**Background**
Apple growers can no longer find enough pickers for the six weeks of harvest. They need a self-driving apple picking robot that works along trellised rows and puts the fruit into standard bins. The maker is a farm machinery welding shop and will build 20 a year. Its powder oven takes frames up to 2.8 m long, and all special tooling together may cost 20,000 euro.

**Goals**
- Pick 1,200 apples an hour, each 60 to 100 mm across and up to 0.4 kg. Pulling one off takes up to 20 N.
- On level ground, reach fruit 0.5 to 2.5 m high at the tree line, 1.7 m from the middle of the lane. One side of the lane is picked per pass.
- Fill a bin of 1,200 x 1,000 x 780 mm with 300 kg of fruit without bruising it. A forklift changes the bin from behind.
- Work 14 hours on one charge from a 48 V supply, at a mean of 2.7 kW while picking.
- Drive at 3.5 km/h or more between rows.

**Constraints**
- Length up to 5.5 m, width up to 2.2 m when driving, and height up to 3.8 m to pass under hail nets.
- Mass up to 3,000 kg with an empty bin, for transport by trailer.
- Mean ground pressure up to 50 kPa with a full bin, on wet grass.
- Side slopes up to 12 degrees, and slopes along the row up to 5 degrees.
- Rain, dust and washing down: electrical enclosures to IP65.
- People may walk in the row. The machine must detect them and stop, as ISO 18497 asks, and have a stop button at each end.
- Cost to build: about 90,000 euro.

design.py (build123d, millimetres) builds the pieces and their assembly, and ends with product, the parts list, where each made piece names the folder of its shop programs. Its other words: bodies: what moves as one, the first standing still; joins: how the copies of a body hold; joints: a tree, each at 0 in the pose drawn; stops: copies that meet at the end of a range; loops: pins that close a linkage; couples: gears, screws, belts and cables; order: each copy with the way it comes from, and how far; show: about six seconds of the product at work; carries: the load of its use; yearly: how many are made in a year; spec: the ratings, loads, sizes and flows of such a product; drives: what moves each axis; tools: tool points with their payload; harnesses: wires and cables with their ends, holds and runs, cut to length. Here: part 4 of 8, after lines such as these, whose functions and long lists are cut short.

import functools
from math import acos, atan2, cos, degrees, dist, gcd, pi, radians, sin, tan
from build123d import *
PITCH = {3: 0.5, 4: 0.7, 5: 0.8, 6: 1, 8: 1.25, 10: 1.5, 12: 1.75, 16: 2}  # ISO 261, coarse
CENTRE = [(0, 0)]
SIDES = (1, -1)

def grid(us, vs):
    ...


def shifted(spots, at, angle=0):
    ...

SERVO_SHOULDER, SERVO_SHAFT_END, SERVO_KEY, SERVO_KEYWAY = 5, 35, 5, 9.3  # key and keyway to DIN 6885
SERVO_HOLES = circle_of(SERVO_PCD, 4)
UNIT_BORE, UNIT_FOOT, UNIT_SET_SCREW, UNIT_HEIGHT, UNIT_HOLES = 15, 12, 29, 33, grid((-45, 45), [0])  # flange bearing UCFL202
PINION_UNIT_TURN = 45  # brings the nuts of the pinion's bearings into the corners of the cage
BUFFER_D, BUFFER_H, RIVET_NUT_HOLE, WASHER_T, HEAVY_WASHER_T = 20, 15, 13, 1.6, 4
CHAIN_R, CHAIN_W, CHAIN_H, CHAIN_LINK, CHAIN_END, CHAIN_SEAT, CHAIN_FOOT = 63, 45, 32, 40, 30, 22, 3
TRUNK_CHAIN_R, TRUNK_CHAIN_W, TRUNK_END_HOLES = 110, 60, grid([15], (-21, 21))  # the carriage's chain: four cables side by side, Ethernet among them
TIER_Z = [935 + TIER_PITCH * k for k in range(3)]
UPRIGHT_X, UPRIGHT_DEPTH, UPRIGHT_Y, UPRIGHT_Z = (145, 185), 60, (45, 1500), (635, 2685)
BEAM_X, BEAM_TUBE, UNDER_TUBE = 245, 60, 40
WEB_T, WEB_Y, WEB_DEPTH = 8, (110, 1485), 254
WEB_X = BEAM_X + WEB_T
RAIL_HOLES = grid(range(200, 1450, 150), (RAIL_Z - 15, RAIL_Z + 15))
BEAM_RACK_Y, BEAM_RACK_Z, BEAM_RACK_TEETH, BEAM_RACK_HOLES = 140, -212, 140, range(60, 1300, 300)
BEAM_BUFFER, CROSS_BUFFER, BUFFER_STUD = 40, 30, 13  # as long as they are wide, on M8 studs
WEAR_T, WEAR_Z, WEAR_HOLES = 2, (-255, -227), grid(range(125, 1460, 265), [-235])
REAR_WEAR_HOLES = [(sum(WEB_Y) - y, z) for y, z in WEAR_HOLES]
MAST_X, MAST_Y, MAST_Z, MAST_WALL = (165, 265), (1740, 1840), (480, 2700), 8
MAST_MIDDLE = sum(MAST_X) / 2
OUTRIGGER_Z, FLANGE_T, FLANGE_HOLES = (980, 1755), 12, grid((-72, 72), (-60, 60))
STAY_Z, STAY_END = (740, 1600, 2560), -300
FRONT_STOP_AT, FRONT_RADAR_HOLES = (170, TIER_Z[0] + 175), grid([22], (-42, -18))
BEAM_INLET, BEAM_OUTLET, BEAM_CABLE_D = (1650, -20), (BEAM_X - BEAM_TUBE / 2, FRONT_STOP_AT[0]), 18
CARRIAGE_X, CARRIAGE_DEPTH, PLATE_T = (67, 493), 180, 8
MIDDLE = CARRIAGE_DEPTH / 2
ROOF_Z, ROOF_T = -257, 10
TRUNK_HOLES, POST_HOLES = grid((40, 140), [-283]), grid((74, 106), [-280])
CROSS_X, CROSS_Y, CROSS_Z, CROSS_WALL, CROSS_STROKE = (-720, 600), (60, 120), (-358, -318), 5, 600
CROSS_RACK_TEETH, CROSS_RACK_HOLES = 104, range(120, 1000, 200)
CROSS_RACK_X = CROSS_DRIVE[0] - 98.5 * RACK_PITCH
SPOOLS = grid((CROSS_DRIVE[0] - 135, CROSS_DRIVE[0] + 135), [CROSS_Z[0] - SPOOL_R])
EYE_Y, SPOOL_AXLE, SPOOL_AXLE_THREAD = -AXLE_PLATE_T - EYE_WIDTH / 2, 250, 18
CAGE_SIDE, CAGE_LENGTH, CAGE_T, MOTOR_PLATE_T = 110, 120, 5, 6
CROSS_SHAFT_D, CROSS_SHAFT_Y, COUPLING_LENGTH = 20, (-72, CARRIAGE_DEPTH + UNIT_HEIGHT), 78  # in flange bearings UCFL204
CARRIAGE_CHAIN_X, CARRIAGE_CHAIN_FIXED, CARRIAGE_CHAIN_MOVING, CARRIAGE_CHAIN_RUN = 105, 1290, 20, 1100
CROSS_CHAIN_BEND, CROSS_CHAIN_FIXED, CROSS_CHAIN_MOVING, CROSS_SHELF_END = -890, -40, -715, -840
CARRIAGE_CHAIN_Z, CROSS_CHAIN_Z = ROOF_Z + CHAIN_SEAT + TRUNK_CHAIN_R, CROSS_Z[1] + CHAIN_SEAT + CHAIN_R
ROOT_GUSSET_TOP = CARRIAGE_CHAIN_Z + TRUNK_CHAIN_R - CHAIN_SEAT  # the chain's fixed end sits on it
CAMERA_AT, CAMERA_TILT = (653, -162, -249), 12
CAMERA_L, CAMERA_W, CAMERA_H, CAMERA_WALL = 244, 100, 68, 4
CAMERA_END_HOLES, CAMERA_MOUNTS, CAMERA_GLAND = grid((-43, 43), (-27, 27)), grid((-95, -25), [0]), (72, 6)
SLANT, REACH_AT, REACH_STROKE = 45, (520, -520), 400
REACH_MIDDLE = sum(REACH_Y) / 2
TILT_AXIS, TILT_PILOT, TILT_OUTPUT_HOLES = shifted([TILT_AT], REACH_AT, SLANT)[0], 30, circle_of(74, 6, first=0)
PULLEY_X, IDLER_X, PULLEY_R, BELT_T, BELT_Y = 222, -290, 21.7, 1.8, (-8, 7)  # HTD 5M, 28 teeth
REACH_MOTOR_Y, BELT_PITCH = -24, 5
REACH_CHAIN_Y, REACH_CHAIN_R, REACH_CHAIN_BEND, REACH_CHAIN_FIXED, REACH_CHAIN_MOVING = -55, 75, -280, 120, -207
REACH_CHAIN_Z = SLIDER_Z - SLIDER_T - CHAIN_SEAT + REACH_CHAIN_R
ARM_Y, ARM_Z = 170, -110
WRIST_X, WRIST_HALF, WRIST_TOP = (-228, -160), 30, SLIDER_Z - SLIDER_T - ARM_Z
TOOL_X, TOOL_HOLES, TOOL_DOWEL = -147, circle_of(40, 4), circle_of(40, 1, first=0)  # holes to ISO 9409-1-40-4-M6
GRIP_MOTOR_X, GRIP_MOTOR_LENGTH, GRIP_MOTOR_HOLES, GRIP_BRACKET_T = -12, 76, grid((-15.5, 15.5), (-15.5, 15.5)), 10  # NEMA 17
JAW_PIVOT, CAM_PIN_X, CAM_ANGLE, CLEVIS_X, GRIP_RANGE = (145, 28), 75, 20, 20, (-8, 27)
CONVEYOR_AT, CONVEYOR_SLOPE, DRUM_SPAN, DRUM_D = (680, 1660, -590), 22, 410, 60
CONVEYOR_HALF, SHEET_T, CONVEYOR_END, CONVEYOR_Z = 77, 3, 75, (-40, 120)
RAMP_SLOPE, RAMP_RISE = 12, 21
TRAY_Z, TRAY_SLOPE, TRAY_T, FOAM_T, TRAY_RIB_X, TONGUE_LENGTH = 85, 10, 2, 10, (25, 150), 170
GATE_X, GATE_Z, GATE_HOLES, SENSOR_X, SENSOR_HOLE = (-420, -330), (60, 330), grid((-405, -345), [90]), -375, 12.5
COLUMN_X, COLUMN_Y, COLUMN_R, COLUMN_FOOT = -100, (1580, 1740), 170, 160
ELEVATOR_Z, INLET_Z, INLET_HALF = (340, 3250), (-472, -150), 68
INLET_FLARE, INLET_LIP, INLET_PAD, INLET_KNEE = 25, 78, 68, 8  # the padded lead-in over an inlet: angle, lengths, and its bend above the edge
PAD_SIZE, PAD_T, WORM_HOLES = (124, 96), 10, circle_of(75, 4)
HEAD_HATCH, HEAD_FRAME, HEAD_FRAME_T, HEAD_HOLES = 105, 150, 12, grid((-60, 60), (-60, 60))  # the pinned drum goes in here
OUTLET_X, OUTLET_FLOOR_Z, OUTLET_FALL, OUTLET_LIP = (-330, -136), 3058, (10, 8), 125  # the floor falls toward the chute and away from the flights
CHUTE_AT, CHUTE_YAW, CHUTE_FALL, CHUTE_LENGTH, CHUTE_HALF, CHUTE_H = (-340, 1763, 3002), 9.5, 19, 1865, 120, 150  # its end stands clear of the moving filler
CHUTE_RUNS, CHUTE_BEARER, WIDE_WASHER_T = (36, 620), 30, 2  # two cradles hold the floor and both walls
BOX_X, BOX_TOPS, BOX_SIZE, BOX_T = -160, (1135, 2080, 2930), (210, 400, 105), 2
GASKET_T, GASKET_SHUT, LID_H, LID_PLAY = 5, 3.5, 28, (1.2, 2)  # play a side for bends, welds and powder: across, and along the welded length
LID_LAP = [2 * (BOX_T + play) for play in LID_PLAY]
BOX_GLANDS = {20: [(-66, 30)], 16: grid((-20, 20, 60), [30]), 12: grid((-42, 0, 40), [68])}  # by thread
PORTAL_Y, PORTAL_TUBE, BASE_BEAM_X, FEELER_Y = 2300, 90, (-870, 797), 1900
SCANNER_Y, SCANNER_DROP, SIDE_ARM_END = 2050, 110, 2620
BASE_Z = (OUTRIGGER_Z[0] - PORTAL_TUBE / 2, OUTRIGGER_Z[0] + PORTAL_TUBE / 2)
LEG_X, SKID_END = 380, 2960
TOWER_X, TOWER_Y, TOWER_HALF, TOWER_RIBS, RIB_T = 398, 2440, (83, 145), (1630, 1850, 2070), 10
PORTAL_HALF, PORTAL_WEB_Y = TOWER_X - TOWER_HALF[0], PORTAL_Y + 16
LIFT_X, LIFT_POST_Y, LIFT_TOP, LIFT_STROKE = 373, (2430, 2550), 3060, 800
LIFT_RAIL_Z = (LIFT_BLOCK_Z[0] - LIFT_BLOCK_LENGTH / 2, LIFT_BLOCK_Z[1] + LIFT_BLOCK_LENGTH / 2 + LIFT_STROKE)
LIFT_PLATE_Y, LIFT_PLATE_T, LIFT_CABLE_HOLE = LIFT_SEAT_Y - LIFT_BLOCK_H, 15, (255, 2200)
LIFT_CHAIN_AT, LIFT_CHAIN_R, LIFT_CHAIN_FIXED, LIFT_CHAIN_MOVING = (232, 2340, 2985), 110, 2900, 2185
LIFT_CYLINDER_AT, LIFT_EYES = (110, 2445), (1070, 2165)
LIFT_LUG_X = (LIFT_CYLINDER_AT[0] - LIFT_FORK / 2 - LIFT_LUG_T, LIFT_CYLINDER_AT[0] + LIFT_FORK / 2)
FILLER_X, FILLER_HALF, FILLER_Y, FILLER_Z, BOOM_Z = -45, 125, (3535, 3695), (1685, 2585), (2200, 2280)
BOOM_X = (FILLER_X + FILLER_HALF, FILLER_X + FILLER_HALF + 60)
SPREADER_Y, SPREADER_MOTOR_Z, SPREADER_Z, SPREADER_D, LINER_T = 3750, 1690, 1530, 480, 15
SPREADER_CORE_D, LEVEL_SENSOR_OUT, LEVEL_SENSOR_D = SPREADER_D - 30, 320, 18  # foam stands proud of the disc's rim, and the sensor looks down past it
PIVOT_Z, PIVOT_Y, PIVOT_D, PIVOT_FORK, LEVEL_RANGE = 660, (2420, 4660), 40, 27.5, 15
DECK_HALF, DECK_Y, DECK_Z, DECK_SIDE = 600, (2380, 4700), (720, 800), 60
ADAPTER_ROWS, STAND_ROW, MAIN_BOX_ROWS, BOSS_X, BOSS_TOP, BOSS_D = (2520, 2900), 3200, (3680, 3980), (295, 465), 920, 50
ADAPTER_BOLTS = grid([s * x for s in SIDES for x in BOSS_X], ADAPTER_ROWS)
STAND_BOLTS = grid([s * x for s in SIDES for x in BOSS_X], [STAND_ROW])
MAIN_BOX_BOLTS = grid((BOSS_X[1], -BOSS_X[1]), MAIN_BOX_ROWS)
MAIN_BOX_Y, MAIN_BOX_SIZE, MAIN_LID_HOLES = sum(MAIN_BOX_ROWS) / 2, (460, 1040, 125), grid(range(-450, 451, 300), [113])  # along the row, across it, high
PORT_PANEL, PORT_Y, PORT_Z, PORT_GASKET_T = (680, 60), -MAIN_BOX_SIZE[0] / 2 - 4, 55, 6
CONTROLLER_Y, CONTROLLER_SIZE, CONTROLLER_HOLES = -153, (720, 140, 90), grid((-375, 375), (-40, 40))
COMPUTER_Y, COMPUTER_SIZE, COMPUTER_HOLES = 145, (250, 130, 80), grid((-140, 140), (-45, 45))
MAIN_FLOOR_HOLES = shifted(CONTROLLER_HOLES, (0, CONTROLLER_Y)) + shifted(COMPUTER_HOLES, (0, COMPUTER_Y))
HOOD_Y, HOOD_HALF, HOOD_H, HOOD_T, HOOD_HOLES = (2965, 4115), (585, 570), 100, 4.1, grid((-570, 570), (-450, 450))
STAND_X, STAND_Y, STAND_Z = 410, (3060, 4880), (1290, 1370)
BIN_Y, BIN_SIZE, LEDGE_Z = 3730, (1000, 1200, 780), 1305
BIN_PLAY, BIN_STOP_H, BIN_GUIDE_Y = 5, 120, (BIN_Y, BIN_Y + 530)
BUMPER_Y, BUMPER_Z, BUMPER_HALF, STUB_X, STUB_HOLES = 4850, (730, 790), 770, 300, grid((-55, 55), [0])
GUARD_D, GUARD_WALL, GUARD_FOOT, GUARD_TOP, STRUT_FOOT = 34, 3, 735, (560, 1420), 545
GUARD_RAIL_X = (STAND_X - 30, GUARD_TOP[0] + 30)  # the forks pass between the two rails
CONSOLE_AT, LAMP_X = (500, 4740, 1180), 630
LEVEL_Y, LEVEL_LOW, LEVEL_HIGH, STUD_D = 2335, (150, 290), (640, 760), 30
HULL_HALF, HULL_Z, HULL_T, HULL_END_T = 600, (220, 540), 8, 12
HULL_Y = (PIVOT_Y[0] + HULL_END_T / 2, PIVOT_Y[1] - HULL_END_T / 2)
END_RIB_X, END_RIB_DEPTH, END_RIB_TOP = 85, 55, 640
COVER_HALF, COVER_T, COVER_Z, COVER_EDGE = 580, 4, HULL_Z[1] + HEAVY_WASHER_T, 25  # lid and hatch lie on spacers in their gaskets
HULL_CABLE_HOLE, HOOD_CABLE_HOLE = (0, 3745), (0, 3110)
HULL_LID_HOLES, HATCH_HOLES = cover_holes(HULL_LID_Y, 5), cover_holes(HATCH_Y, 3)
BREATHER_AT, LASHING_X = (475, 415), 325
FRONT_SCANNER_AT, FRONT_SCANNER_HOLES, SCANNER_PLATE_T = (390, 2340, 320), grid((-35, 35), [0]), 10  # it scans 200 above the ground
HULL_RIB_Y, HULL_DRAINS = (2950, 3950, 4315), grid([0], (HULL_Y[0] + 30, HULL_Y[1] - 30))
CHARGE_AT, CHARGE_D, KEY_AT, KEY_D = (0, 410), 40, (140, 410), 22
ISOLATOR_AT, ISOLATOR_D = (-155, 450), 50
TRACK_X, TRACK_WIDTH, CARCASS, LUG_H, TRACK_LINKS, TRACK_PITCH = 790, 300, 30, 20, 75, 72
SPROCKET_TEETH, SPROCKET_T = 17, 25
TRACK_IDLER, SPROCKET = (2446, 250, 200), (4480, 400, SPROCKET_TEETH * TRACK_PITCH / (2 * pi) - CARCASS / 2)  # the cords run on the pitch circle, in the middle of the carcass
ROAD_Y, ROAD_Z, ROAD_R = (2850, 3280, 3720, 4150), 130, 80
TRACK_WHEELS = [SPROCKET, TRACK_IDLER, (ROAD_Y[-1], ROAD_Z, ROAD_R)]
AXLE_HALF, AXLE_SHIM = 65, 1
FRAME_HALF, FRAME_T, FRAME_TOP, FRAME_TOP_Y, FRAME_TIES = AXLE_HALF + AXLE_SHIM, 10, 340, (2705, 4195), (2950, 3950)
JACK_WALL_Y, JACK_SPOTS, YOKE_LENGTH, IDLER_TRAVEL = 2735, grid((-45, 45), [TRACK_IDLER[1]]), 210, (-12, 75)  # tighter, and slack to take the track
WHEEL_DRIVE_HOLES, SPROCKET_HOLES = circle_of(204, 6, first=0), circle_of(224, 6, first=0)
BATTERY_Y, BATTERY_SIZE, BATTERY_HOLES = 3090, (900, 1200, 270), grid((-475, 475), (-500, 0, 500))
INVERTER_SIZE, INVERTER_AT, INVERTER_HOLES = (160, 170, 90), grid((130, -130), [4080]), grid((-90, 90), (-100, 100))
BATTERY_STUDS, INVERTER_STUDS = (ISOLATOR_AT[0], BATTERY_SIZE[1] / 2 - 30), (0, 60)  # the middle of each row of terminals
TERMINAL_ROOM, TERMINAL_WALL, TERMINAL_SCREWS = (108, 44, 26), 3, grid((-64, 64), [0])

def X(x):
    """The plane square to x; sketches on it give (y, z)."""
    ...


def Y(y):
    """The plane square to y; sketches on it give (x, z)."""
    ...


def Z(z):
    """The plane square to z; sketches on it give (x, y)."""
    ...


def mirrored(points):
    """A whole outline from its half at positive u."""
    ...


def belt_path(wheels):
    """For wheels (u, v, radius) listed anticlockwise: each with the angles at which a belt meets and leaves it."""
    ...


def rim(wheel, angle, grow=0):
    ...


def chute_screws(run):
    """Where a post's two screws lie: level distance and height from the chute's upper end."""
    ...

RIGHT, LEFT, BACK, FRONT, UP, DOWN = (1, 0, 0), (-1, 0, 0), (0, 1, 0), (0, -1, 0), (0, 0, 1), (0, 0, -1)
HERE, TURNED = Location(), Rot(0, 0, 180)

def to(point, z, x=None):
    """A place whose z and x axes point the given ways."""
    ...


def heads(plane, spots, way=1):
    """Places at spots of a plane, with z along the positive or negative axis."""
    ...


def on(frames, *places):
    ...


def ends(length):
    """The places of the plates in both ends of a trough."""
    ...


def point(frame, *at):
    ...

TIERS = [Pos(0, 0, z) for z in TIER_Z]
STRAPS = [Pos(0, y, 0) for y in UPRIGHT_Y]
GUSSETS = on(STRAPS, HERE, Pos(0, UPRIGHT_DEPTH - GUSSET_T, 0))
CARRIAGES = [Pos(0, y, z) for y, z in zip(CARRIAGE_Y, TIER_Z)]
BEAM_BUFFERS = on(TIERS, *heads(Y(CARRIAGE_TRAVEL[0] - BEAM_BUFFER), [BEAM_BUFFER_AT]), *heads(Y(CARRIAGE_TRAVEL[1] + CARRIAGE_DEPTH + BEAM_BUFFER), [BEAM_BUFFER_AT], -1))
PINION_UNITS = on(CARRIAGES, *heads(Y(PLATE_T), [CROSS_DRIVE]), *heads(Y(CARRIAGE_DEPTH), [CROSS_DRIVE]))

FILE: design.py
PINION_HOUSINGS = on(PINION_UNITS, Rot(0, 0, -PINION_UNIT_TURN))
SPOOL_AXES = on(CARRIAGES, *heads(Y(MIDDLE), SPOOLS))
SPOOL_ENDS = on(SPOOL_AXES, Rot(0, 180, 0), HERE)
ADJUSTERS = on(CARRIAGES, *[Pos(x, y, z) * turn for x, z in SPOOLS for y, turn in ((0, HERE), (CARRIAGE_DEPTH, TURNED))])
EYE_BOLTS = on(ADJUSTERS, Pos(0, EYE_Y, 0))
CAMERAS = on(CARRIAGES, Pos(CAMERA_AT) * Rot(0, -CAMERA_TILT, 0))
CAMERA_GLANDS = on(CAMERAS, *heads(Y(-CAMERA_W / 2), [CAMERA_GLAND], -1))
SINKS = on(CAMERAS, Pos(0, 0, CAMERA_H / 2), to((0, 0, -CAMERA_H / 2), DOWN))
REACHES = on(CARRIAGES, Pos(REACH_AT[0], 0, REACH_AT[1]) * Rot(0, -SLANT, 0))
TILT_ACTUATORS = on(CARRIAGES, *heads(Y(CROSS_Y[0]), [TILT_AXIS], -1))
REACH_SERVOS = on(REACHES, to((PULLEY_X, REACH_MOTOR_Y, 0), BACK))
IDLERS = on(REACHES, to((IDLER_X, sum(BELT_Y) / 2, 0), FRONT))
ARMS = on(REACHES, Pos(0, ARM_Y, ARM_Z))
WRIST_MOTORS = on(ARMS, to((WRIST_X[0], 0, 0), RIGHT, DOWN))
TOOL_FLANGES = on(ARMS, to((TOOL_X, 0, 0), RIGHT, DOWN))
GRIP_MOTORS = on(ARMS, to((GRIP_MOTOR_X, 0, 0), RIGHT))
JAWS = on(ARMS, HERE, Rot(180, 0, 0))
JAW_PIVOTS = on(ARMS, *[Pos(JAW_PIVOT[0], side * JAW_PIVOT[1], 0) for side in SIDES])
CONVEYORS = on(TIERS, Pos(CONVEYOR_AT) * Rot(0, CONVEYOR_SLOPE, 0))
DRUMS, TAIL_DRUMS = on(CONVEYORS, to((-DRUM_SPAN, 0, 0), BACK)), on(CONVEYORS, to((0, 0, 0), BACK))
DRUM_ENDS = [to((0, 0, s * (CONVEYOR_HALF + SHEET_T)), (0, 0, s)) for s in SIDES]
FRUIT_SENSORS = on(CONVEYORS, Pos(SENSOR_X, 0, GATE_Z[1]))
TONGUES = on(CONVEYORS, Pos(CONVEYOR_END, 0, TRAY_Z) * Rot(0, -CONVEYOR_SLOPE - TRAY_SLOPE, 0))
TRAYS = on(TONGUES, Pos(0, CONVEYOR_HALF + SHEET_T, 0) * Rot(-TRAY_SLOPE, 0, 0) * Pos(0, -CONVEYOR_HALF - SHEET_T, 0))
RAMPS = on(CONVEYORS, Pos(-DRUM_SPAN, 0, 0) * Rot(0, -CONVEYOR_SLOPE - RAMP_SLOPE, 0) * Pos(0, 0, RAMP_RISE))
GATE_FRONTS = on(CONVEYORS, Pos(0, -CONVEYOR_HALF - SHEET_T - BOX_T, 0))
COLUMN = Pos(COLUMN_X, sum(COLUMN_Y) / 2, 0)
INLET_LIPS = [COLUMN * Pos(COLUMN_R, 0, z + INLET_Z[1] + INLET_KNEE) for z in TIER_Z]
ELEVATOR_DRUMS = [COLUMN * to((0, 0, z), BACK, UP) for z in ELEVATOR_Z]
PADS = [to((COLUMN_X, y, z), way) for z in ELEVATOR_Z for y, way in zip(COLUMN_Y[::-1], (BACK, FRONT))]
ELEVATOR_UNITS, MOTOR_PAD = on(PADS[:3], Pos(0, 0, PAD_T)), PADS[3] * Pos(0, 0, HEAD_FRAME_T)
WORM = MOTOR_PAD * Pos(0, 0, PAD_T)
OUTLET_FLOOR = COLUMN * Pos(sum(OUTLET_X) / 2, 0, OUTLET_FLOOR_Z) * Rot(0, -OUTLET_FALL[1], 0) * Rot(-OUTLET_FALL[0], 0, 0)
CHUTE_LEVEL = Pos(CHUTE_AT) * Rot(0, 0, -CHUTE_YAW)
CHUTE = CHUTE_LEVEL * Rot(-CHUTE_FALL, 0, 0)
CHUTE_BEARERS = [CHUTE * Pos(0, (run + CHUTE_BEARER / 2 * sin(radians(CHUTE_FALL))) / cos(radians(CHUTE_FALL)), -CHUTE_BEARER / 2) for run in CHUTE_RUNS]
BOXES = [to((BOX_X, COLUMN_Y[0], top - BOX_SIZE[1] / 2), FRONT) for top in BOX_TOPS]
LIDS = on(BOXES, to((0, 0, BOX_SIZE[2] + BOX_T + GASKET_SHUT), DOWN, LEFT))
GLANDS = {d: on(BOXES, *heads(Y(-BOX_SIZE[1] / 2), spots, -1)) for d, spots in BOX_GLANDS.items()}
PORTAL_MIDDLE = PORTAL_Y + PORTAL_TUBE / 2
FLANGES = [Pos(MAST_MIDDLE, MAST_Y[1], z) for z in OUTRIGGER_Z]
TOWERS = [Pos(TOWER_X, TOWER_Y, 0), Pos(-TOWER_X, TOWER_Y, 0) * TURNED]
LIFT_CYLINDER = to((*LIFT_CYLINDER_AT, LIFT_EYES[0]), UP, BACK)
LIFT_CHAIN = to(LIFT_CHAIN_AT, RIGHT, DOWN)
SPREADER_MOTOR = to((FILLER_X, SPREADER_Y, SPREADER_MOTOR_Z), DOWN)
LEVEL_SENSOR = Pos(FILLER_X, SPREADER_Y + LEVEL_SENSOR_OUT, SPREADER_MOTOR_Z)
MAIN_BOX = Pos(0, MAIN_BOX_Y, BOSS_TOP)
MAIN_LID = MAIN_BOX * to((0, 0, MAIN_BOX_SIZE[2] + BOX_T + GASKET_SHUT), DOWN, BACK)
CONTROLLER, COMPUTER = (MAIN_BOX * Pos(0, y, SHEET_T) for y in (CONTROLLER_Y, COMPUTER_Y))
STOP_BUTTON, RADAR, LAMPS = Pos(CONSOLE_AT) * Pos(0, 0, 224), Pos(0, BUMPER_Y, BUMPER_Z[1]), [Pos(s * LAMP_X, BUMPER_Y, BUMPER_Z[1]) for s in SIDES]
FRONT_STOP, SCANNER = to((UPRIGHT_X[0] + 4, *FRONT_STOP_AT), RIGHT), to((BASE_BEAM_X[0] + PORTAL_TUBE / 2, SCANNER_Y, BASE_Z[0]), DOWN)
BIN_GUIDES = [place for s in SIDES for place in (*[to((s * STAND_X, BIN_Y + end * (BIN_SIZE[1] / 2 + BIN_PLAY), STAND_Z[1]), UP, (0, end, 0)) for end in SIDES],
                                                 *[to((s * (BIN_SIZE[0] / 2 + BIN_PLAY), y, LEDGE_Z + 6), UP, (s, 0, 0)) for y in BIN_GUIDE_Y])]
STUB_NUTS = heads(Y(DECK_Y[1]), [spot for s in SIDES for spot in shifted(STUB_HOLES, (s * STUB_X, sum(BUMPER_Z) / 2))])
CHARGE_SOCKET, KEY_SWITCH, ISOLATOR = heads(Y(HULL_Y[1] + HULL_END_T), [CHARGE_AT, KEY_AT, ISOLATOR_AT])
PIVOTS = [to((0, y, PIVOT_Z), way) for y, way in zip(PIVOT_Y, (FRONT, BACK))]
LEVEL_WAY = Vector(LEVEL_LOW) - Vector(LEVEL_HIGH)
LEVELLERS = [to((s * LEVEL_HIGH[0], LEVEL_Y, LEVEL_HIGH[1]), (s * LEVEL_WAY.X, 0, LEVEL_WAY.Y), (-s * LEVEL_WAY.Y, 0, LEVEL_WAY.X)) for s in SIDES]
HULL_STUDS, DECK_STUDS = heads(Y(LEVEL_Y), mirrored([LEVEL_LOW]), -1), heads(Y(LEVEL_Y), mirrored([LEVEL_HIGH]), -1)
TRACKS = [Pos(side * TRACK_X, 0, 0) for side in SIDES]
ROAD_AXLES, IDLER_AXLES = on(TRACKS, *heads(X(0), grid(ROAD_Y, [ROAD_Z]))), on(TRACKS, to((0, *TRACK_IDLER[:2]), RIGHT, DOWN))
FIRST_POCKET = (0, *rim((0, 0, 1), belt_path(TRACK_WHEELS)[0][1]))
WHEEL_DRIVES = [to((side * HULL_HALF, *SPROCKET[:2]), (side, 0, 0)) for side in SIDES]
WHEEL_HUBS = [to((side * HULL_HALF, *SPROCKET[:2]), (side, 0, 0), FIRST_POCKET) for side in SIDES]
SPROCKETS = on(WHEEL_HUBS, Pos(0, 0, TRACK_X - HULL_HALF))
HULL_FLOOR = HULL_Z[0] + HULL_T
INVERTERS = [Pos(*at, HULL_FLOOR) for at in INVERTER_AT]
TERMINAL_COVERS = [Pos(0, BATTERY_Y, HULL_FLOOR) * Pos(*BATTERY_STUDS, BATTERY_SIZE[2]), *on(INVERTERS, Pos(*INVERTER_STUDS, INVERTER_SIZE[2]))]
HULL_ENDS, FRONT_SCANNER = [HERE, Pos(0, sum(HULL_Y), 0) * TURNED], to(FRONT_SCANNER_AT, DOWN)
CHAIN_ENDS = {
    "beam": on(TIERS, to((CARRIAGE_CHAIN_X, CARRIAGE_CHAIN_FIXED, CARRIAGE_CHAIN_Z + TRUNK_CHAIN_R), UP, BACK)),
    "roof": on(CARRIAGES, to((CARRIAGE_CHAIN_X, CARRIAGE_CHAIN_MOVING, CARRIAGE_CHAIN_Z - TRUNK_CHAIN_R), UP, BACK)),
    "post": on(CARRIAGES, Pos(CROSS_CHAIN_FIXED, MIDDLE, CROSS_CHAIN_Z + CHAIN_R)),
    "tail": on(CARRIAGES, Pos(CROSS_CHAIN_MOVING, MIDDLE, CROSS_CHAIN_Z - CHAIN_R)),
    "bracket": on(REACHES, Pos(REACH_CHAIN_FIXED, REACH_CHAIN_Y, REACH_CHAIN_Z + REACH_CHAIN_R)),
    "slider": on(REACHES, to((REACH_CHAIN_MOVING, REACH_CHAIN_Y, REACH_CHAIN_Z - REACH_CHAIN_R), DOWN)),
    "portal": [LIFT_CHAIN * Pos(LIFT_CHAIN_AT[2] - LIFT_CHAIN_FIXED, 0, -LIFT_CHAIN_R)],
    "filler": [LIFT_CHAIN * Pos(LIFT_CHAIN_AT[2] - LIFT_CHAIN_MOVING, 0, LIFT_CHAIN_R)],
}
HOOD_SCREWS = on([Pos(0, y, DECK_Z[1]) for y in HOOD_Y], *heads(Z(HOOD_T), HOOD_HOLES))
CROSS_RACK_SEATS = on(CARRIAGES, *heads(Z(CROSS_Z[0] + CROSS_WALL), [(CROSS_RACK_X + x, MIDDLE) for x in CROSS_RACK_HOLES]))
SERVO_SCREWS = heads(Z(MOTOR_PLATE_T), SERVO_HOLES)
UNIT_WASHERS, UNIT_BOLTS = heads(Z(UNIT_FOOT), UNIT_HOLES), heads(Z(UNIT_FOOT + HEAVY_WASHER_T), UNIT_HOLES)  # M8 in holes of 12 leaves room to set the shaft
THROUGH_BOLTS, THROUGH_NUTS = heads(Z(UNIT_FOOT), UNIT_HOLES), heads(Z(-PLATE_T), UNIT_HOLES, -1)  # M10 through a carriage plate
SET_SCREW, PINION_SET_SCREW = (to((0, bore / 2 + 5, UNIT_SET_SCREW), BACK) for bore in (UNIT_BORE, CROSS_SHAFT_D))
CHUTE_SCREWS = [CHUTE_LEVEL * place for run in CHUTE_RUNS for s in SIDES for place in heads(X(s * (CHUTE_HALF - BOX_T)), chute_screws(run), -s)]

# Cable tie mounts by name: body, the copy that bears the mount, and its place with x along the cable
HOOD_TOP, LOOM_X, RISER_X, RISER_Y = DECK_Z[1] + HOOD_H + HOOD_T, 200, COLUMN_X - COLUMN_R, COLUMN_Y[0] + 25
MOUNTS = {
    **{f"{side} hood {k + 1}": ("deck", "Front hood-1", to((s * LOOM_X, y, HOOD_TOP), UP, BACK)) for side, s in zip(("right", "left"), SIDES) for k, y in enumerate((3200, 2870, 2540))},
    "hull floor": ("hull", "Hull tub-1", to((0, 4300, HULL_FLOOR), UP, BACK)),
    "deck front": ("deck", "Deck beam-1", to((160, DECK_Y[0], sum(DECK_Z) / 2), FRONT, UP)),
    "hull front": ("hull", "Hull front-1", to((295, HULL_Y[0] - HULL_END_T, 400), FRONT, UP)),
    "base beam": ("deck", "Base beam-1", to((-LOOM_X, PORTAL_Y + 25, BASE_Z[0]), DOWN, BACK)),
    "column": ("deck", "Column outlet side-1", to((RISER_X, COLUMN_Y[1] - 25, 920), LEFT, BACK)),
    **{f"riser {k + 1}": ("deck", "Column outlet side-1", to((RISER_X, RISER_Y, z), LEFT, UP)) for k, z in enumerate((1380, 1800, 2230, 2680))},
    **{f"scanner lead {k + 1}": ("deck", "Base beam-1", to((x, PORTAL_Y, OUTRIGGER_Z[0]), FRONT, LEFT)) for k, x in enumerate((-400, -650))},
    "front lead 1": ("deck", "Base beam-1", to((110, PORTAL_Y + 25, BASE_Z[0]), DOWN, BACK)),
    "front lead 2": ("deck", "Outrigger-1", to((MAST_MIDDLE - PORTAL_TUBE / 2, 2050, OUTRIGGER_Z[0] - 15), LEFT, BACK)),
    "front lead 3": ("deck", "Root gusset-1", TIERS[0] * to((110, 1740, ROOT_GUSSET_TOP), UP, BACK)),
    **{f"tower {k + 1}": ("deck", "Tower leg-1", to((LEG_X - 60, PORTAL_Y + 140, z), LEFT, UP)) for k, z in enumerate((1130, 1480))},
    "portal beam": ("deck", "Portal beam-1", to((240, PORTAL_Y + PORTAL_TUBE, OUTRIGGER_Z[1]), BACK, UP)),
    **{f"portal web {k + 1}": ("deck", "Portal web-1", to((x, PORTAL_WEB_Y, z), BACK, UP)) for k, (x, z) in enumerate(((172, 2040), (122, 2380), (122, 2700)))},
    **{f"boom {k + 1}": ("filler", "Boom-1", to((BOOM_X[1], y, sum(BOOM_Z) / 2), RIGHT, BACK)) for k, y in enumerate(range(2650, 3700, 340))},
    "lift plate": ("filler", "Lift plate-1", to((LIFT_CABLE_HOLE[0] + 25, LIFT_PLATE_Y - LIFT_PLATE_T, LIFT_RAIL_Z[0] + 18), FRONT, LEFT)),
    "channel": ("filler", "Filler channel-1", to((FILLER_X + 20, FILLER_Y[1], 2000), BACK, UP)),
    "hood corner": ("deck", "Front hood-1", to((-440, 3440, HOOD_TOP), UP, RIGHT)),
    **{f"deck side {k + 1}": ("deck", "Deck side-2", to((-DECK_HALF, y, sum(DECK_Z) / 2), LEFT, BACK)) for k, y in enumerate(range(3720, 4700, 300))},
    **{f"bumper {k + 1}": ("deck", "Bumper-1", to((x, BUMPER_Y, BUMPER_Z[0]), DOWN, RIGHT)) for k, x in enumerate((-430, -150, 130, 400))},
}
for k, (tier, carriage, top) in enumerate(zip(TIERS, CARRIAGES, BOX_TOPS)):
    n, under_box, ceiling = k + 1, top - BOX_SIZE[1], ROOF_Z - ROOF_T
    MOUNTS |= {
        f"trunk riser {n}": ("deck", "Column front-1", tier * to((52, COLUMN_Y[0], -125), FRONT, UP)),
        f"trunk {n}": ("deck", "Column front-1", to((-15, COLUMN_Y[0], under_box - 100), FRONT, RIGHT)),
        f"camera plug {n}": ("deck", "Column front-1", to((BOX_X - 10, COLUMN_Y[0], under_box - 135), FRONT, RIGHT)),
        f"gate {n}": ("deck", f"Conveyor side-{2 * n - 1}", CONVEYORS[k] * to((GATE_X[0] - 25, -CONVEYOR_HALF - SHEET_T, 100), FRONT, UP)),
        f"sensor lead {n}": ("deck", "Column front-1", to((30, COLUMN_Y[0], under_box - 190), FRONT, RIGHT)),
        f"drum lead {n}": ("deck", "Column front-1", to((30, COLUMN_Y[0], under_box - 260), FRONT, RIGHT)),
        f"roof back {n}": (f"carriage {n}", f"Carriage roof-{n}", carriage * to((290, TRUNK_HOLES[1][0], ceiling), DOWN, RIGHT)),
        f"roof front {n}": (f"carriage {n}", f"Carriage roof-{n}", carriage * to((290, TRUNK_HOLES[0][0], ceiling), DOWN, RIGHT)),
        f"back plate {n}": (f"carriage {n}", f"Carriage plate-{2 * n}", carriage * to((185, CARRIAGE_DEPTH - PLATE_T, -440), FRONT, UP)),
        f"camera top {n}": (f"carriage {n}", f"Camera case-{n}", CAMERAS[k] * to((-106, -20, CAMERA_H / 2), UP, BACK)),
        f"reach bracket {n}": (f"tilt {n}", f"Reach chain bracket-{n}", REACHES[k] * to((REACH_CHAIN_FIXED + 27, REACH_MIDDLE - 30, REACH_CHAIN_Z + REACH_CHAIN_R - CHAIN_SEAT), UP)),
    }


# ================================================================ parts list
def made(material, finish, **more):
    return {"material": material, "finish": finish, **more}


def standard(name):
    return {"bought": name, "finish": "zinc steel"}


def unit(name, finish, grams, material="mild steel S235", *threads, **more):
    return {"bought": name, "finish": finish, "grams": grams, "material": material, **({"threads": sum(threads, [])} if threads else {}), **more}


def thread(plane, d, spots, depth, male=False, pitch=None):
    return [{"male": male, "d": d, "pitch": pitch or PITCH[d], "from": point(place, 0, 0, 0), "to": point(place, 0, 0, depth)} for place in heads(plane, spots)]


def panel_nut(d, pitch):
    return unit(f"panel lock nut M{d} x {pitch}", "nickel", d / 2, "brass C360", thread(Z(0), d, CENTRE, 5, pitch=pitch))


def large_gland(d, length):
    return unit(f"cable gland M{d} x 1.5, IP68", "black plastic", d * d // 40, "PA6", thread(Z(0), d, CENTRE, -length, True, 1.5))


def stud_buffer(size, grams):
    return unit(f"rubber buffer {size} x {size} with stud M8, 55 Shore A", "black rubber", grams, "rubber NR", thread(Z(0), 8, CENTRE, -BUFFER_STUD, True))


def each(*bodies):
    """These bodies of every tier."""
    return [f"{body} {k + 1}" for k in range(len(TIERS)) for body in bodies]


def sided(*bodies):
    return [f"{side} {body}" for side in ("right", "left") for body in bodies]


EXTRUSION, PLATE, SHEET = (made(f"aluminium {grade}", "aluminium") for grade in ("6063-T6", "6061-T6", "5052-H32"))
ORANGE, BLUE, BLACK = (made("mild steel S235", f"{colour} paint") for colour in ("#f2570c", "#1559d0", "#1c1c1e"))
STAINLESS, ACETAL = made("stainless steel 304", "stainless steel"), made("acetal (POM)", "white plastic")
NYLON, FOAM = made("PA12", "black plastic"), made("foam", "#2a2a2c plastic")
ALLOY, POLYMER = "aluminium 6061-T6", "PA6-GF30"
# Torques of gear motors and their brakes count at the output; the bare motors give 1.27, 0.64, 0.32 and 13.5 N m.
SERVO = "integrated servo gear motor 48 V 400 W, 23 N m at the output, with 26 N m brake, absolute encoder and planetary gearbox 20:1"
SHORT_SERVO = "integrated servo gear motor 48 V 200 W, 3 N m at the output, with 6.5 N m brake, absolute encoder and planetary gearbox 5:1"
TILT_DRIVE = "hollow-shaft servo actuator 48 V 100 W, 38 N m at the output, with 50 N m brake, absolute encoder, cross roller bearing and strain wave gearbox size 25, 160:1"
SPREADER_DRIVE = "brushless gear motor 48 V 60 W with drive, encoder and planetary gearbox 50:1"
WRIST_DRIVE = "brushless gear motor 48 V 40 W with drive, tool outlet fused 2 A, magnetic encoder and planetary gearbox 20:1"
GRIP_DRIVE = "captive lead screw stepper actuator NEMA 17, double stack, 48 V 25 W, 130 N, with drive and encoder"
DRUM_MOTOR, TAIL_DRUM = "drum motor 60 x 146, 48 V 60 W, with grooved lagging, drive, Hall encoder and gearbox 40:1", "conveyor roller 60 x 146 with grooved lagging and sealed ball bearings"
WORM_DRIVE = "worm gear motor 48 V 200 W 60:1 with drive, Hall encoder, hollow shaft and clamp collar"
LIFT_DRIVE = "electric cylinder 48 V 60 W, 1 kN, stroke 800, self-locking lead screw, with potentiometer and end switches"
LEVEL_DRIVE = "electric cylinder 48 V 400 W, 15 kN, stroke 200, self-locking lead screw, with potentiometer and end switches"
WHEEL_DRIVE = "track drive gear motor 48 V 4 kW, 650 N m at the hub, with 2000 N m brake, encoder and planetary gearbox 50:1"
FLANGE_UNIT, PINION_UNIT, BELT_IDLER = "flange ball bearing unit UCFL202", "flange ball bearing unit UCFL204", "idler pulley HTD 5M 28 teeth with ball bearings"
MINI_GUIDE, LIFT_GUIDE = "miniature profile rail guide MGN15", "profile rail guide HGH25"
ROAD_WHEEL, TRACK_WHEEL = "track roller 160 with sealed roller bearings", "track idler 400 with yoke and sealed roller bearings"
CHAIN, TRUNK_CHAIN = "energy chain 35 x 26 with end brackets", "energy chain 50 x 26 with end brackets"
GREY, PINION = made("aluminium 5052-H32", "#a9b2b5 paint"), made("aluminium 7075-T6", "aluminium")
BUFFER = unit("rubber stop bush 20 x 15 on a steel core 12 x 5.3", "black rubber", 14, "rubber NR")
RIVET_NUT = unit("steel rivet nut M10 with countersunk head", "zinc steel", 9, "mild steel S235", thread(Z(-7), 10, CENTRE, -10))
GLAND_NUT = {d: unit(f"gland lock nut M{d} x 1.5", "black plastic", 2, "PA6", thread(Z(0), d, CENTRE, 5, pitch=1.5)) for d in (12, 16, 20, 32)}
END_WASHER, HEAVY_WASHER = unit("wide washer 5.3 x 20 x 2", "zinc steel", 5), unit("washer DIN 7349 M8", "zinc steel", 9)
WIDE_WASHER = unit("wide washer 6.4 x 25 x 2", "zinc steel", 7)
FLANGE_BOLT = unit("hexagon flange bolt DIN 6921 M10 x 40, 8.8", "zinc steel", 38, "bolt steel 23MnB4", thread(Z(0), 10, CENTRE, -40, True))
FLANGE_NUT = unit("flange lock nut DIN 6926 M10 with nylon insert", "zinc steel", 13, "bolt steel 23MnB4", thread(Z(0), 10, CENTRE, 13.5))
UNIT_HOUSING, UNIT_INSERT = unit(FLANGE_UNIT, "#14305c paint", 330, "cast iron"), unit(FLANGE_UNIT, "steel", 140, "bearing steel 100Cr6", thread(Y(UNIT_BORE / 2), 5, [(0, UNIT_SET_SCREW)], 5))
SERVO_CASE = thread(Z(0), 5, SERVO_HOLES, -13)
SERVO_END = thread(Z(SERVO_SHAFT_END), 5, CENTRE, -14)
AXLE_ENDS = thread(Z(AXLE_HALF), 16, CENTRE, -35) + thread(Z(-AXLE_HALF), 16, CENTRE, 35)
HULL, DECK, FILLER, SPREADER = ["hull"], ["deck"], ["filler"], ["spreader"]
CARRIAGE, CROSS, TILT, SLIDER, ARM, JAW = each("carriage"), each("cross slide"), each("tilt"), each("reach"), each("twist"), each("far jaw", "near jaw")
SPOOL, ROAD = each("tail spool", "head spool"), sided(*[f"roller {k + 1}" for k in range(len(ROAD_Y))])
CHAIN_END_BODIES, CHAIN_END_PLACES = DECK * len(TIERS) + CARRIAGE * 2 + CROSS + TILT + SLIDER + DECK + FILLER, sum(CHAIN_ENDS.values(), [])
TRUNK_ENDS = 2 * len(TIERS)  # the first ones clamp four cables

# name: (the bodies that share its copies, what it is, the places of its copies)
PARTS = {
    # hull and tracks
    "Hull tub": (HULL, ORANGE, [HERE]),
    "Hull front": (HULL, ORANGE, [Pos(0, PIVOT_Y[0], 0)]),
    "Hull rear": (HULL, ORANGE, [Pos(0, PIVOT_Y[1], 0)]),
    "Hull rib": (HULL, ORANGE, [Pos(0, y, 0) * turn for turn in (HERE, TURNED) for y in HULL_RIB_Y]),
    "Hull end rib": (HULL, ORANGE, on(HULL_ENDS, *[Pos(s * END_RIB_X, HULL_Y[0], 0) for s in SIDES])),
    "Hull end rail": (HULL, ORANGE, HULL_ENDS),
    "Hull middle rail": (HULL, ORANGE, [HERE]),
    "Lashing lug": (HULL, ORANGE, [Pos(s * LASHING_X, HULL_Y[0], HULL_Z[1]) for s in SIDES]),
    "Scanner plate": (HULL, ORANGE, [Pos(FRONT_SCANNER_AT)]),
    "Front safety scanner": (HULL, unit("outdoor safety laser scanner 48 V 8 W, 275 degrees", "black plastic", 1150, POLYMER, thread(Z(0), 6, FRONT_SCANNER_HOLES, 12)), [FRONT_SCANNER]),
    "Front scanner screw": (HULL, standard("ISO4762 M6x20"), on([FRONT_SCANNER], *heads(Z(-SCANNER_PLATE_T), FRONT_SCANNER_HOLES, -1))),
    "Hull breather": (HULL, unit("breather plug M16 with membrane, IP67", "zinc steel", 45, "brass C360", thread(Z(0), 16, CENTRE, -HULL_END_T, True)), heads(Y(HULL_Y[0] - HULL_END_T), [BREATHER_AT], -1)),
    "Drain valve": (HULL, unit("rubber drain valve 20 x 8", "black rubber", 3, "rubber EPDM"), heads(Z(HULL_Z[0] + HULL_T / 2), HULL_DRAINS)),
    "Stud doubler": (HULL, ORANGE, heads(Y(HULL_Y[0] - HULL_END_T), mirrored([LEVEL_LOW]), -1)),
    "Pivot boss": (HULL, ORANGE, PIVOTS),
    "Pivot bush": (HULL, unit("sintered bronze bush 40 x 46 x 30", "bronze", 85, "sintered bronze"), on(PIVOTS, Pos(0, 0, -15))),
    "Level stud": (HULL + DECK, made("structural steel S355", "#f2570c paint"), HULL_STUDS + DECK_STUDS),
    "Stud circlip": (HULL + DECK, unit("circlip DIN 471 30 x 1.5", "blackened steel", 3, "spring steel", flexible=True), on(HULL_STUDS + DECK_STUDS, Pos(0, 0, 15.25))),
    "Frame tie": (HULL, BLACK, [to((s * HULL_HALF, y, 290), UP, (s, 0, 0)) for s in SIDES for y in FRAME_TIES]),
    "Track frame plate": (HULL, BLACK, on(TRACKS, Pos(-FRAME_HALF - FRAME_T, 0, 0), Pos(FRAME_HALF, 0, 0))),
    "Track frame top": (HULL, BLACK, on(TRACKS, Pos(0, sum(FRAME_TOP_Y) / 2, FRAME_TOP))),
    "Jack wall": (HULL, BLACK, TRACKS),
    "Jack lock nut": (HULL, standard("ISO4035 M16"), on(TRACKS, *heads(Y(JACK_WALL_Y + 20), JACK_SPOTS))),
    "Jack screw": (HULL, standard("ISO4017 M16x120"), on(TRACKS, *heads(Y(TRACK_IDLER[0] + YOKE_LENGTH + 120), JACK_SPOTS))),
    "Road wheel axle": (HULL, unit(ROAD_WHEEL, "blackened steel", 1500, "steel C45", AXLE_ENDS), ROAD_AXLES),
    "Road wheel": (ROAD, unit(ROAD_WHEEL, "black paint", 10500, "steel C45"), ROAD_AXLES),
    "Idler yoke": (HULL, unit(TRACK_WHEEL, "black paint", 4500, "steel C45", AXLE_ENDS), IDLER_AXLES),
    "Track idler": (sided("idler"), unit(TRACK_WHEEL, "black paint", 24000, "ductile iron"), IDLER_AXLES),
    "Axle shim": (HULL, unit("laminated shim washer 17 x 56 x 1, peeled to fit", "stainless steel", 17, "stainless steel 304"), on(ROAD_AXLES + IDLER_AXLES, Pos(0, 0, AXLE_HALF), Pos(0, 0, -FRAME_HALF))),
    "Axle bolt with thread lock": (HULL, standard("ISO4017 M16x35"), on(ROAD_AXLES + IDLER_AXLES, Pos(0, 0, FRAME_HALF + FRAME_T), to((0, 0, -FRAME_HALF - FRAME_T), DOWN))),
    "Track motor": (HULL, unit(WHEEL_DRIVE, "black paint", 48000, "ductile iron", thread(Z(0), 12, WHEEL_DRIVE_HOLES, 22)), WHEEL_DRIVES),
    "Track motor hub": (sided("sprocket"), unit(WHEEL_DRIVE, "black paint", 27000, "ductile iron", thread(Z(TRACK_X - HULL_HALF - SPROCKET_T / 2), 12, SPROCKET_HOLES, -22)), WHEEL_HUBS),
    "Track motor bolt with thread lock": (HULL, standard("ISO4762 M12x25"), on(WHEEL_DRIVES, *heads(Z(-HULL_T), WHEEL_DRIVE_HOLES, -1))),
    "Sprocket": (sided("sprocket"), made("wear steel 450 HB", "#1c1c1e paint"), SPROCKETS),
    "Sprocket bolt": (sided("sprocket"), standard("ISO4762 M12x45"), on(SPROCKETS, *heads(Z(SPROCKET_T / 2), SPROCKET_HOLES))),
    "Rubber track": (HULL, unit(f"rubber track {TRACK_WIDTH} x {TRACK_PITCH} x {TRACK_LINKS}", "black rubber", 139000, "rubber NR"), TRACKS),
    "Battery": (HULL, unit("LiFePO4 battery 48 V 800 Ah with BMS, thermistors, main fuse, branch fuses, precharge and contactor", "dark grey paint", 400000, "mild steel S235", thread(Z(BATTERY_SIZE[2]), 4, shifted(TERMINAL_SCREWS, BATTERY_STUDS), -11)), [Pos(0, BATTERY_Y, HULL_FLOOR)]),
    "Battery bolt": (HULL, standard("ISO4017 M8x20"), heads(Z(HULL_FLOOR + 12), shifted(BATTERY_HOLES, (0, BATTERY_Y)))),
    "Traction inverter": (HULL, unit("traction inverter 48 V 150 A, 250 A for a minute, with brake output and M8 phase terminals", "black plastic", 3200, ALLOY, thread(Z(INVERTER_SIZE[2]), 4, shifted(TERMINAL_SCREWS, INVERTER_STUDS), -11)), INVERTERS),
    "Inverter screw": (HULL, standard("ISO4762 M6x16"), on(INVERTERS, *heads(Z(8), INVERTER_HOLES))),
    "Terminal cover": (HULL, NYLON, TERMINAL_COVERS),
    "Terminal cover screw": (HULL, standard("ISO7380 M4x12"), on(TERMINAL_COVERS, *heads(Z(TERMINAL_WALL), TERMINAL_SCREWS))),
    "Charge socket": (HULL, unit("charge socket 48 V 70 A with leads and cap, IP67", "black plastic", 220, POLYMER, thread(Z(0), CHARGE_D, CENTRE, -22, True, 1.5)), [CHARGE_SOCKET]),
    "Charge socket nut": (HULL, panel_nut(CHARGE_D, 1.5), [CHARGE_SOCKET * to((0, 0, -HULL_END_T), DOWN)]),
    "Key switch": (HULL, unit("key switch 48 V 2 A with leads and cap, IP67", "black plastic", 70, POLYMER, thread(Z(0), KEY_D, CENTRE, -22, True, 1)), [KEY_SWITCH]),
    "Key switch nut": (HULL, panel_nut(KEY_D, 1), [KEY_SWITCH * to((0, 0, -HULL_END_T), DOWN)]),
    "Battery isolator": (HULL, unit("lockable battery isolator switch 48 V 400 A with leads and cap, IP67", "red plastic", 450, POLYMER, thread(Z(0), ISOLATOR_D, CENTRE, -22, True, 1.5)), [ISOLATOR]),
    "Isolator nut": (HULL, panel_nut(ISOLATOR_D, 1.5), [ISOLATOR * to((0, 0, -HULL_END_T), DOWN)]),
    "Hull lid": (HULL, ORANGE, [HERE]),
    "Hull lid gasket": (HULL, FOAM, [HERE]),
    "Hull lid spacer": (HULL, HEAVY_WASHER, heads(Z(HULL_Z[1]), HULL_LID_HOLES)),
    "Hull lid screw with thread lock": (HULL, standard("ISO4017 M8x16"), heads(Z(COVER_Z + COVER_T), HULL_LID_HOLES)),
    "Hull hatch": (HULL, made("aluminium 5052-H32", "#f2570c paint"), [HERE]),
    "Hatch gasket": (HULL, FOAM, [HERE]),
    "Hatch spacer": (HULL, HEAVY_WASHER, heads(Z(HULL_Z[1]), HATCH_HOLES)),

    "Hatch screw with thread lock": (HULL, standard("ISO4017 M8x16"), heads(Z(COVER_Z + COVER_T), HATCH_HOLES)),
    # deck
    "Deck side": (DECK, ORANGE, [to((s * (DECK_HALF - DECK_SIDE / 2), DECK_Y[0], sum(DECK_Z) / 2), UP, BACK) for s in SIDES]),
    "Deck beam": (DECK, ORANGE, [Pos(DECK_SIDE - DECK_HALF, y, sum(DECK_Z) / 2) for y in (PIVOT_Y[0], *ADAPTER_ROWS, STAND_ROW, *MAIN_BOX_ROWS)]),
    "Deck rear beam": (DECK, ORANGE, [Pos(0, PIVOT_Y[1], sum(DECK_Z) / 2)]),
    "Deck boss": (DECK, ORANGE, heads(Z(DECK_Z[1]), ADAPTER_BOLTS + STAND_BOLTS + MAIN_BOX_BOLTS)),
    "Front pivot lug": (DECK, ORANGE, [Pos(0, PIVOT_Y[0] + dy, PIVOT_Z) for dy in (-PIVOT_FORK, PIVOT_FORK - 12)]),
    "Rear pivot lug": (DECK, ORANGE, [Pos(0, PIVOT_Y[1] + dy, PIVOT_Z) for dy in (-PIVOT_FORK, PIVOT_FORK - 10)]),
    "Level ear": (DECK, ORANGE, [Pos(s * LEVEL_HIGH[0], DECK_Y[0] + dy, LEVEL_HIGH[1]) * Rot(0, 90 - 90 * s, 0) for s in SIDES for dy in (0, 30)]),
    "Pivot pin": (DECK, STAINLESS, PIVOTS),
    "Pivot circlip": (DECK, unit("circlip DIN 471 40 x 1.75", "blackened steel", 6, "spring steel", flexible=True), on(PIVOTS, Pos(0, 0, -29.6))),
    "Front hood": (DECK, made("ASA", "#1a6fe6 plastic"), [Pos(0, HOOD_Y[0], DECK_Z[1])]),
    "Rear hood": (DECK, made("ASA", "#1a6fe6 plastic"), [Pos(0, HOOD_Y[1], DECK_Z[1])]),
    "Hood washer": (DECK, END_WASHER, HOOD_SCREWS),
    "Hood screw": (DECK, standard("ISO7380 M5x12"), on(HOOD_SCREWS, Pos(0, 0, 2))),
    "Supply gland": (DECK + HULL, large_gland(32, 11), [Pos(*HOOD_CABLE_HOLE, HOOD_TOP), Pos(*HULL_CABLE_HOLE, COVER_Z + COVER_T)]),
    "Supply gland nut": (DECK + HULL, GLAND_NUT[32], [to((*HOOD_CABLE_HOLE, HOOD_TOP - HOOD_T), DOWN), to((*HULL_CABLE_HOLE, COVER_Z), DOWN)]),
    "Main box": (DECK, made("aluminium 5052-H32", "#1559d0 paint"), [MAIN_BOX]),
    "Main box end": (DECK, made("aluminium 5052-H32", "#1559d0 paint"), on([MAIN_BOX * Rot(0, 0, 90)], *ends(MAIN_BOX_SIZE[1]))),
    "Main box clinch nut": (DECK, standard("CLINCH M6"), on([MAIN_BOX], *heads(Z(0), MAIN_FLOOR_HOLES, -1))),
    "Main lid clinch nut": (DECK, standard("CLINCH M4"), [MAIN_BOX * place for s in SIDES for place in heads(Y(s * (MAIN_BOX_SIZE[0] / 2 - SHEET_T)), MAIN_LID_HOLES, -s)]),
    "Port gasket": (DECK, FOAM, [MAIN_BOX * Pos(0, SHEET_T - MAIN_BOX_SIZE[0] / 2, PORT_Z)]),
    "Main box lid": (DECK, SHEET, [MAIN_LID]),
    "Main lid end": (DECK, SHEET, on([MAIN_LID], *ends(MAIN_BOX_SIZE[1] + LID_LAP[1]))),
    "Main box gasket": (DECK, FOAM, [MAIN_LID]),
    "Main lid screw": (DECK, standard("ISO7380 M4x12"), [MAIN_BOX * place for s in SIDES for place in heads(Y(s * (MAIN_BOX_SIZE[0] / 2 + BOX_T + LID_PLAY[0])), MAIN_LID_HOLES, s)]),
    "Vehicle controller": (DECK, unit("motion and safety controller 48 V 20 W with tilt sensor, radio stop, three cylinder drives, PoE Ethernet switch and fused outputs for 110 A", "dark grey paint", 8000, ALLOY), [CONTROLLER]),
    "Computer": (DECK, unit("fanless industrial computer 48 V 60 W with Ethernet", "black paint", 2600, ALLOY), [COMPUTER]),
    "Controller screw": (DECK, standard("ISO4762 M6x16"), on([MAIN_BOX], *heads(Z(SHEET_T + 8), MAIN_FLOOR_HOLES))),
    "Main box bolt with thread lock": (DECK, standard("ISO4017 M16x35"), heads(Z(BOSS_TOP + SHEET_T), MAIN_BOX_BOLTS)),
    "Level cylinder": (sided("leveller"), unit(LEVEL_DRIVE, "#26282b paint", 9000, ALLOY), LEVELLERS),
    "Level cylinder rod": (sided("leveller rod"), unit(LEVEL_DRIVE, "stainless steel", 3000, "stainless steel 304"), LEVELLERS),
    # bin stand and rear guard
    "Stand foot": (DECK, BLUE, [Pos(s * LEG_X, STAND_ROW, BOSS_TOP) for s in SIDES]),
    "Stand post": (DECK, BLUE, [to((s * STAND_X, STAND_ROW, BASE_Z[0]), BACK, UP) for s in SIDES]),
    "Stand rail": (DECK, BLUE, [to((s * STAND_X, STAND_Y[0], sum(STAND_Z) / 2), UP, BACK) for s in SIDES]),
    "Stand cross rail": (DECK, BLUE, [Pos(30 - STAND_X, y, sum(STAND_Z) / 2) for y in (STAND_ROW, 2 * BIN_Y - STAND_ROW, BUMPER_Y)]),
    "Bin stop": (DECK, BLUE, [to((s * STAND_X, BIN_Y + BIN_SIZE[1] / 2 + BIN_PLAY + 82, STAND_Z[1]), BACK, UP) for s in SIDES]),
    "Stand ledge": (DECK, BLUE, [Pos(s * (STAND_X + 105), 3950, LEDGE_Z) for s in SIDES]),
    "Bin guide": (DECK, BLUE, BIN_GUIDES),
    "Stand strut": (DECK, BLUE, on([Pos(0, BUMPER_Y, BUMPER_Z[1])], Pos(STRUT_FOOT, 0, 0), TURNED * Pos(STRUT_FOOT, 0, 0))),
    "Guard strut": (DECK, BLUE, on([Pos(0, BUMPER_Y, BUMPER_Z[1])], Pos(GUARD_FOOT, 0, 0), TURNED * Pos(GUARD_FOOT, 0, 0))),
    "Guard rail": (DECK, BLUE, on([Pos(0, BUMPER_Y, GUARD_TOP[1] + 15)], Pos(GUARD_RAIL_X[0], 0, 0), TURNED * Pos(GUARD_RAIL_X[0], 0, 0))),
    "Guard post": (DECK, BLUE, [to((s * STAND_X, BUMPER_Y, STAND_Z[1]), BACK, UP) for s in SIDES]),
    "Bumper": (DECK, BLUE, [Pos(-BUMPER_HALF, BUMPER_Y, sum(BUMPER_Z) / 2)]),
    "Bumper stub": (DECK, BLUE, [to((s * STUB_X, DECK_Y[1] + 12, sum(BUMPER_Z) / 2), UP, BACK) for s in SIDES]),
    "Stub plate": (DECK, BLUE, heads(Y(DECK_Y[1]), grid((STUB_X, -STUB_X), [sum(BUMPER_Z) / 2]))),
    "Stub rivet nut": (DECK, RIVET_NUT, STUB_NUTS),
    "Stub bolt": (DECK, standard("ISO4017 M10x30"), on(STUB_NUTS, Pos(0, 0, 12))),
    "Bumper rivet nut": (DECK, RIVET_NUT, [*LAMPS, RADAR]),
    "Stand bolt with thread lock": (DECK, standard("ISO4017 M16x45"), heads(Z(BASE_Z[0]), STAND_BOLTS)),
    "Console": (DECK, BLUE, [Pos(CONSOLE_AT)]),
    "Console top": (DECK, BLUE, [Pos(CONSOLE_AT) * Pos(0, 0, 220)]),
    "Emergency stop button": (DECK, unit("emergency stop button, two channels, 48 V 2 A, IP67", "red plastic", 60, POLYMER, thread(Z(0), 16, CENTRE, -12, True, 1)), [STOP_BUTTON, FRONT_STOP]),
    "Stop button nut": (DECK, panel_nut(16, 1), on([STOP_BUTTON, FRONT_STOP], to((0, 0, -4), DOWN))),
    "Warning lamp": (DECK, unit("LED warning lamp 48 V 3 W", "#5a1410 plastic", 180, "PC", thread(Z(0), 10, CENTRE, -18, True)), LAMPS),
    "Radar": (DECK, unit("row radar sensor 48 V 5 W", "black plastic", 350, POLYMER, thread(Z(0), 10, CENTRE, -18, True)), [RADAR]),
    "Fruit bin": (DECK, unit("vented fruit bin 1200 x 1000 x 780", "#4f9440 plastic", 40000, "HDPE"), [Pos(0, BIN_Y, STAND_Z[1])]),
    # orange adapter
    "Base beam": (DECK, ORANGE, [Pos(BASE_BEAM_X[0] + PORTAL_TUBE, PORTAL_MIDDLE, OUTRIGGER_Z[0])]),
    "Side arm": (DECK, ORANGE, [to((BASE_BEAM_X[0] + PORTAL_TUBE / 2, FEELER_Y, BASE_Z[0] + 65), DOWN, BACK)]),
    "Arm lug": (DECK, ORANGE, [to((BASE_BEAM_X[0] + PORTAL_TUBE / 2, FEELER_Y + 4, BASE_Z[0] - 16), BACK), to((BASE_BEAM_X[1] - 4, PORTAL_MIDDLE, BASE_Z[0] - 16), LEFT)]),
    "Scanner rivet nut": (DECK, RIVET_NUT, [SCANNER]),
    "Safety scanner": (DECK, unit("outdoor safety laser scanner 48 V 8 W, 275 degrees, on a ball mount", "black plastic", 1400, POLYMER, thread(Z(0), 10, CENTRE, -18, True)), [SCANNER]),
    "Skid": (DECK, ORANGE, [to((s * LEG_X, PORTAL_Y + PORTAL_TUBE, OUTRIGGER_Z[0]), UP, BACK) for s in SIDES]),
    "Skid plate": (DECK, ORANGE, [Pos(s * LEG_X, ADAPTER_ROWS[0], BOSS_TOP) for s in SIDES]),
    "Adapter bolt with thread lock": (DECK, standard("ISO4017 M16x45"), heads(Z(BASE_Z[0]), ADAPTER_BOLTS)),
    "Tower leg": (DECK, ORANGE, [to((s * LEG_X, PORTAL_Y + 100, BASE_Z[1]), BACK, UP) for s in SIDES]),
    "Tower collar": (DECK, ORANGE, on([Pos(s * LEG_X, PORTAL_Y + 100, TOWER_RIBS[0] - 110) for s in SIDES], HERE, TURNED)),
    "Tower rib": (DECK, ORANGE, on(TOWERS, *[Pos(0, 0, z) for z in TOWER_RIBS])),
    "Tower shell": (DECK, ORANGE, on(on(TOWERS, *[Pos(0, 0, z + RIB_T) for z in TOWER_RIBS[:2]]), HERE, TURNED)),
    "Portal beam": (DECK, ORANGE, [Pos(-PORTAL_HALF, PORTAL_MIDDLE, OUTRIGGER_Z[1])]),
    "Portal web": (DECK, ORANGE, [HERE]),
    "Portal web rib": (DECK, ORANGE, [Pos(0, PORTAL_WEB_Y - 23, TOWER_RIBS[2])]),
    "Outrigger": (DECK, ORANGE, on(FLANGES, to((0, 2 * FLANGE_T, 0), UP, BACK))),
    "Outrigger flange": (DECK, ORANGE, on(FLANGES, Pos(0, FLANGE_T, 0))),
    "Flange bolt": (DECK, standard("ISO4762 M12x45"), on(FLANGES, *heads(Y(2 * FLANGE_T), FLANGE_HOLES))),
    "Flange nut": (DECK, standard("ISO7040 M12"), on(FLANGES, *heads(Y(0), FLANGE_HOLES, -1))),
    "Lift foot lug": (DECK, ORANGE, [Pos(x, 0, 0) for x in LIFT_LUG_X]),
    "Lift post": (DECK, ORANGE, [HERE]),
    "Lift post cap": (DECK, ORANGE, [Pos(LIFT_X - 8, sum(LIFT_POST_Y) / 2 - 15, LIFT_TOP)]),
    "Portal chain lug": (DECK, ORANGE, on(CHAIN_ENDS["portal"], Pos(15, 0, -CHAIN_SEAT - 6))),
    # ladder
    "Upright": (DECK, EXTRUSION, [Pos(0, y, 0) for y in UPRIGHT_Y]),
    "Beam tube": (DECK, EXTRUSION, on(TIERS, Pos(BEAM_X, 0, 0))),
    "Under tube": (DECK, EXTRUSION, on(TIERS, Pos(BEAM_X, 0, -BEAM_TUBE))),
    "Low gusset": (DECK, SHEET, on(TIERS[:1], *GUSSETS)),
    "Middle gusset": (DECK, SHEET, on(TIERS[1:2], *GUSSETS)),
    "Top gusset": (DECK, SHEET, on(TIERS[2:], *GUSSETS)),
    "Low strap": (DECK, SHEET, on(TIERS[:1], *STRAPS)),
    "Middle strap": (DECK, SHEET, on(TIERS[1:2], *STRAPS)),
    "Top strap": (DECK, SHEET, on(TIERS[2:], *STRAPS)),
    "Beam web": (DECK, PLATE, TIERS),
    "Beam cap": (DECK, SHEET, TIERS),
    "Root gusset": (DECK, PLATE, TIERS),
    "Root web": (DECK, PLATE, TIERS),
    "Front buffer seat": (DECK, PLATE, BEAM_BUFFERS[::2]),
    "Rear buffer seat": (DECK, PLATE, BEAM_BUFFERS[1::2]),
    "Chain shelf": (DECK, PLATE, TIERS),
    "Stop plate": (DECK, SHEET, [FRONT_STOP * Pos(0, 0, -4)]),
    "Mast": (DECK, EXTRUSION, [HERE]),
    "Mast flange": (DECK, PLATE, FLANGES),
    "Column stay": (DECK, EXTRUSION, [Pos(0, 0, z) for z in STAY_Z]),
    "Round rail": (DECK, unit(f"supported hardened shaft SBR16 x {WEB_Y[1] - WEB_Y[0]}", "steel", 3500, "hardened shaft steel"), TIERS),
    "Round rail screw": (DECK, standard("ISO7380 M4x12"), on(TIERS, *heads(X(WEB_X + 5), RAIL_HOLES))),
    "Beam rack": (DECK, ACETAL, on(TIERS, to((WEB_X, BEAM_RACK_Y, BEAM_RACK_Z), RIGHT))),
    "Beam rack screw": (DECK, standard("ISO7380 M6x20"), on(TIERS, *heads(X(BEAM_X), [(BEAM_RACK_Y + y, BEAM_RACK_Z) for y in BEAM_RACK_HOLES], -1))),
    "Wear strip": (DECK, made("stainless spring steel 301", "stainless steel"), on(TIERS, Pos(WEB_X, 0, 0), Pos(BEAM_X, sum(WEB_Y), 0) * TURNED)),
    "Wear strip screw": (DECK, standard("ISO7380 M4x8"), on(TIERS, *heads(X(WEB_X + WEAR_T), WEAR_HOLES), *heads(X(BEAM_X - WEAR_T), REAR_WEAR_HOLES, -1))),
    "Beam buffer": (DECK, stud_buffer(BEAM_BUFFER, 85), BEAM_BUFFERS),
    "Beam grommet": (DECK, unit("rubber grommet 13 x 18 x 3", "black rubber", 1, "rubber EPDM"), on(TIERS[:1], *heads(X(BEAM_X - BEAM_TUBE + 1.5), [BEAM_INLET], -1), *heads(Z(-1.5), [BEAM_OUTLET]))),
    "Front radar": (DECK, unit("obstacle radar sensor 40 x 40 x 83, 48 V 3 W", "black plastic", 200, POLYMER, thread(X(BEAM_X - BEAM_TUBE + 3), 5, FRONT_RADAR_HOLES, 9)), TIERS[:1]),
    "Front radar screw": (DECK, standard("ISO7380 M5x10"), on(TIERS[:1], *heads(X(BEAM_X - BEAM_TUBE), FRONT_RADAR_HOLES, -1))),
    # carriages
    "Carriage plate": (CARRIAGE, PLATE, on(CARRIAGES, HERE, Pos(0, CARRIAGE_DEPTH - PLATE_T, 0))),
    "Carriage roof": (CARRIAGE, PLATE, CARRIAGES),
    "End wall": (CARRIAGE, PLATE, on(CARRIAGES, Pos(CARRIAGE_X[0], 0, 0), Pos(CARRIAGE_X[1] - PLATE_T, 0, 0))),
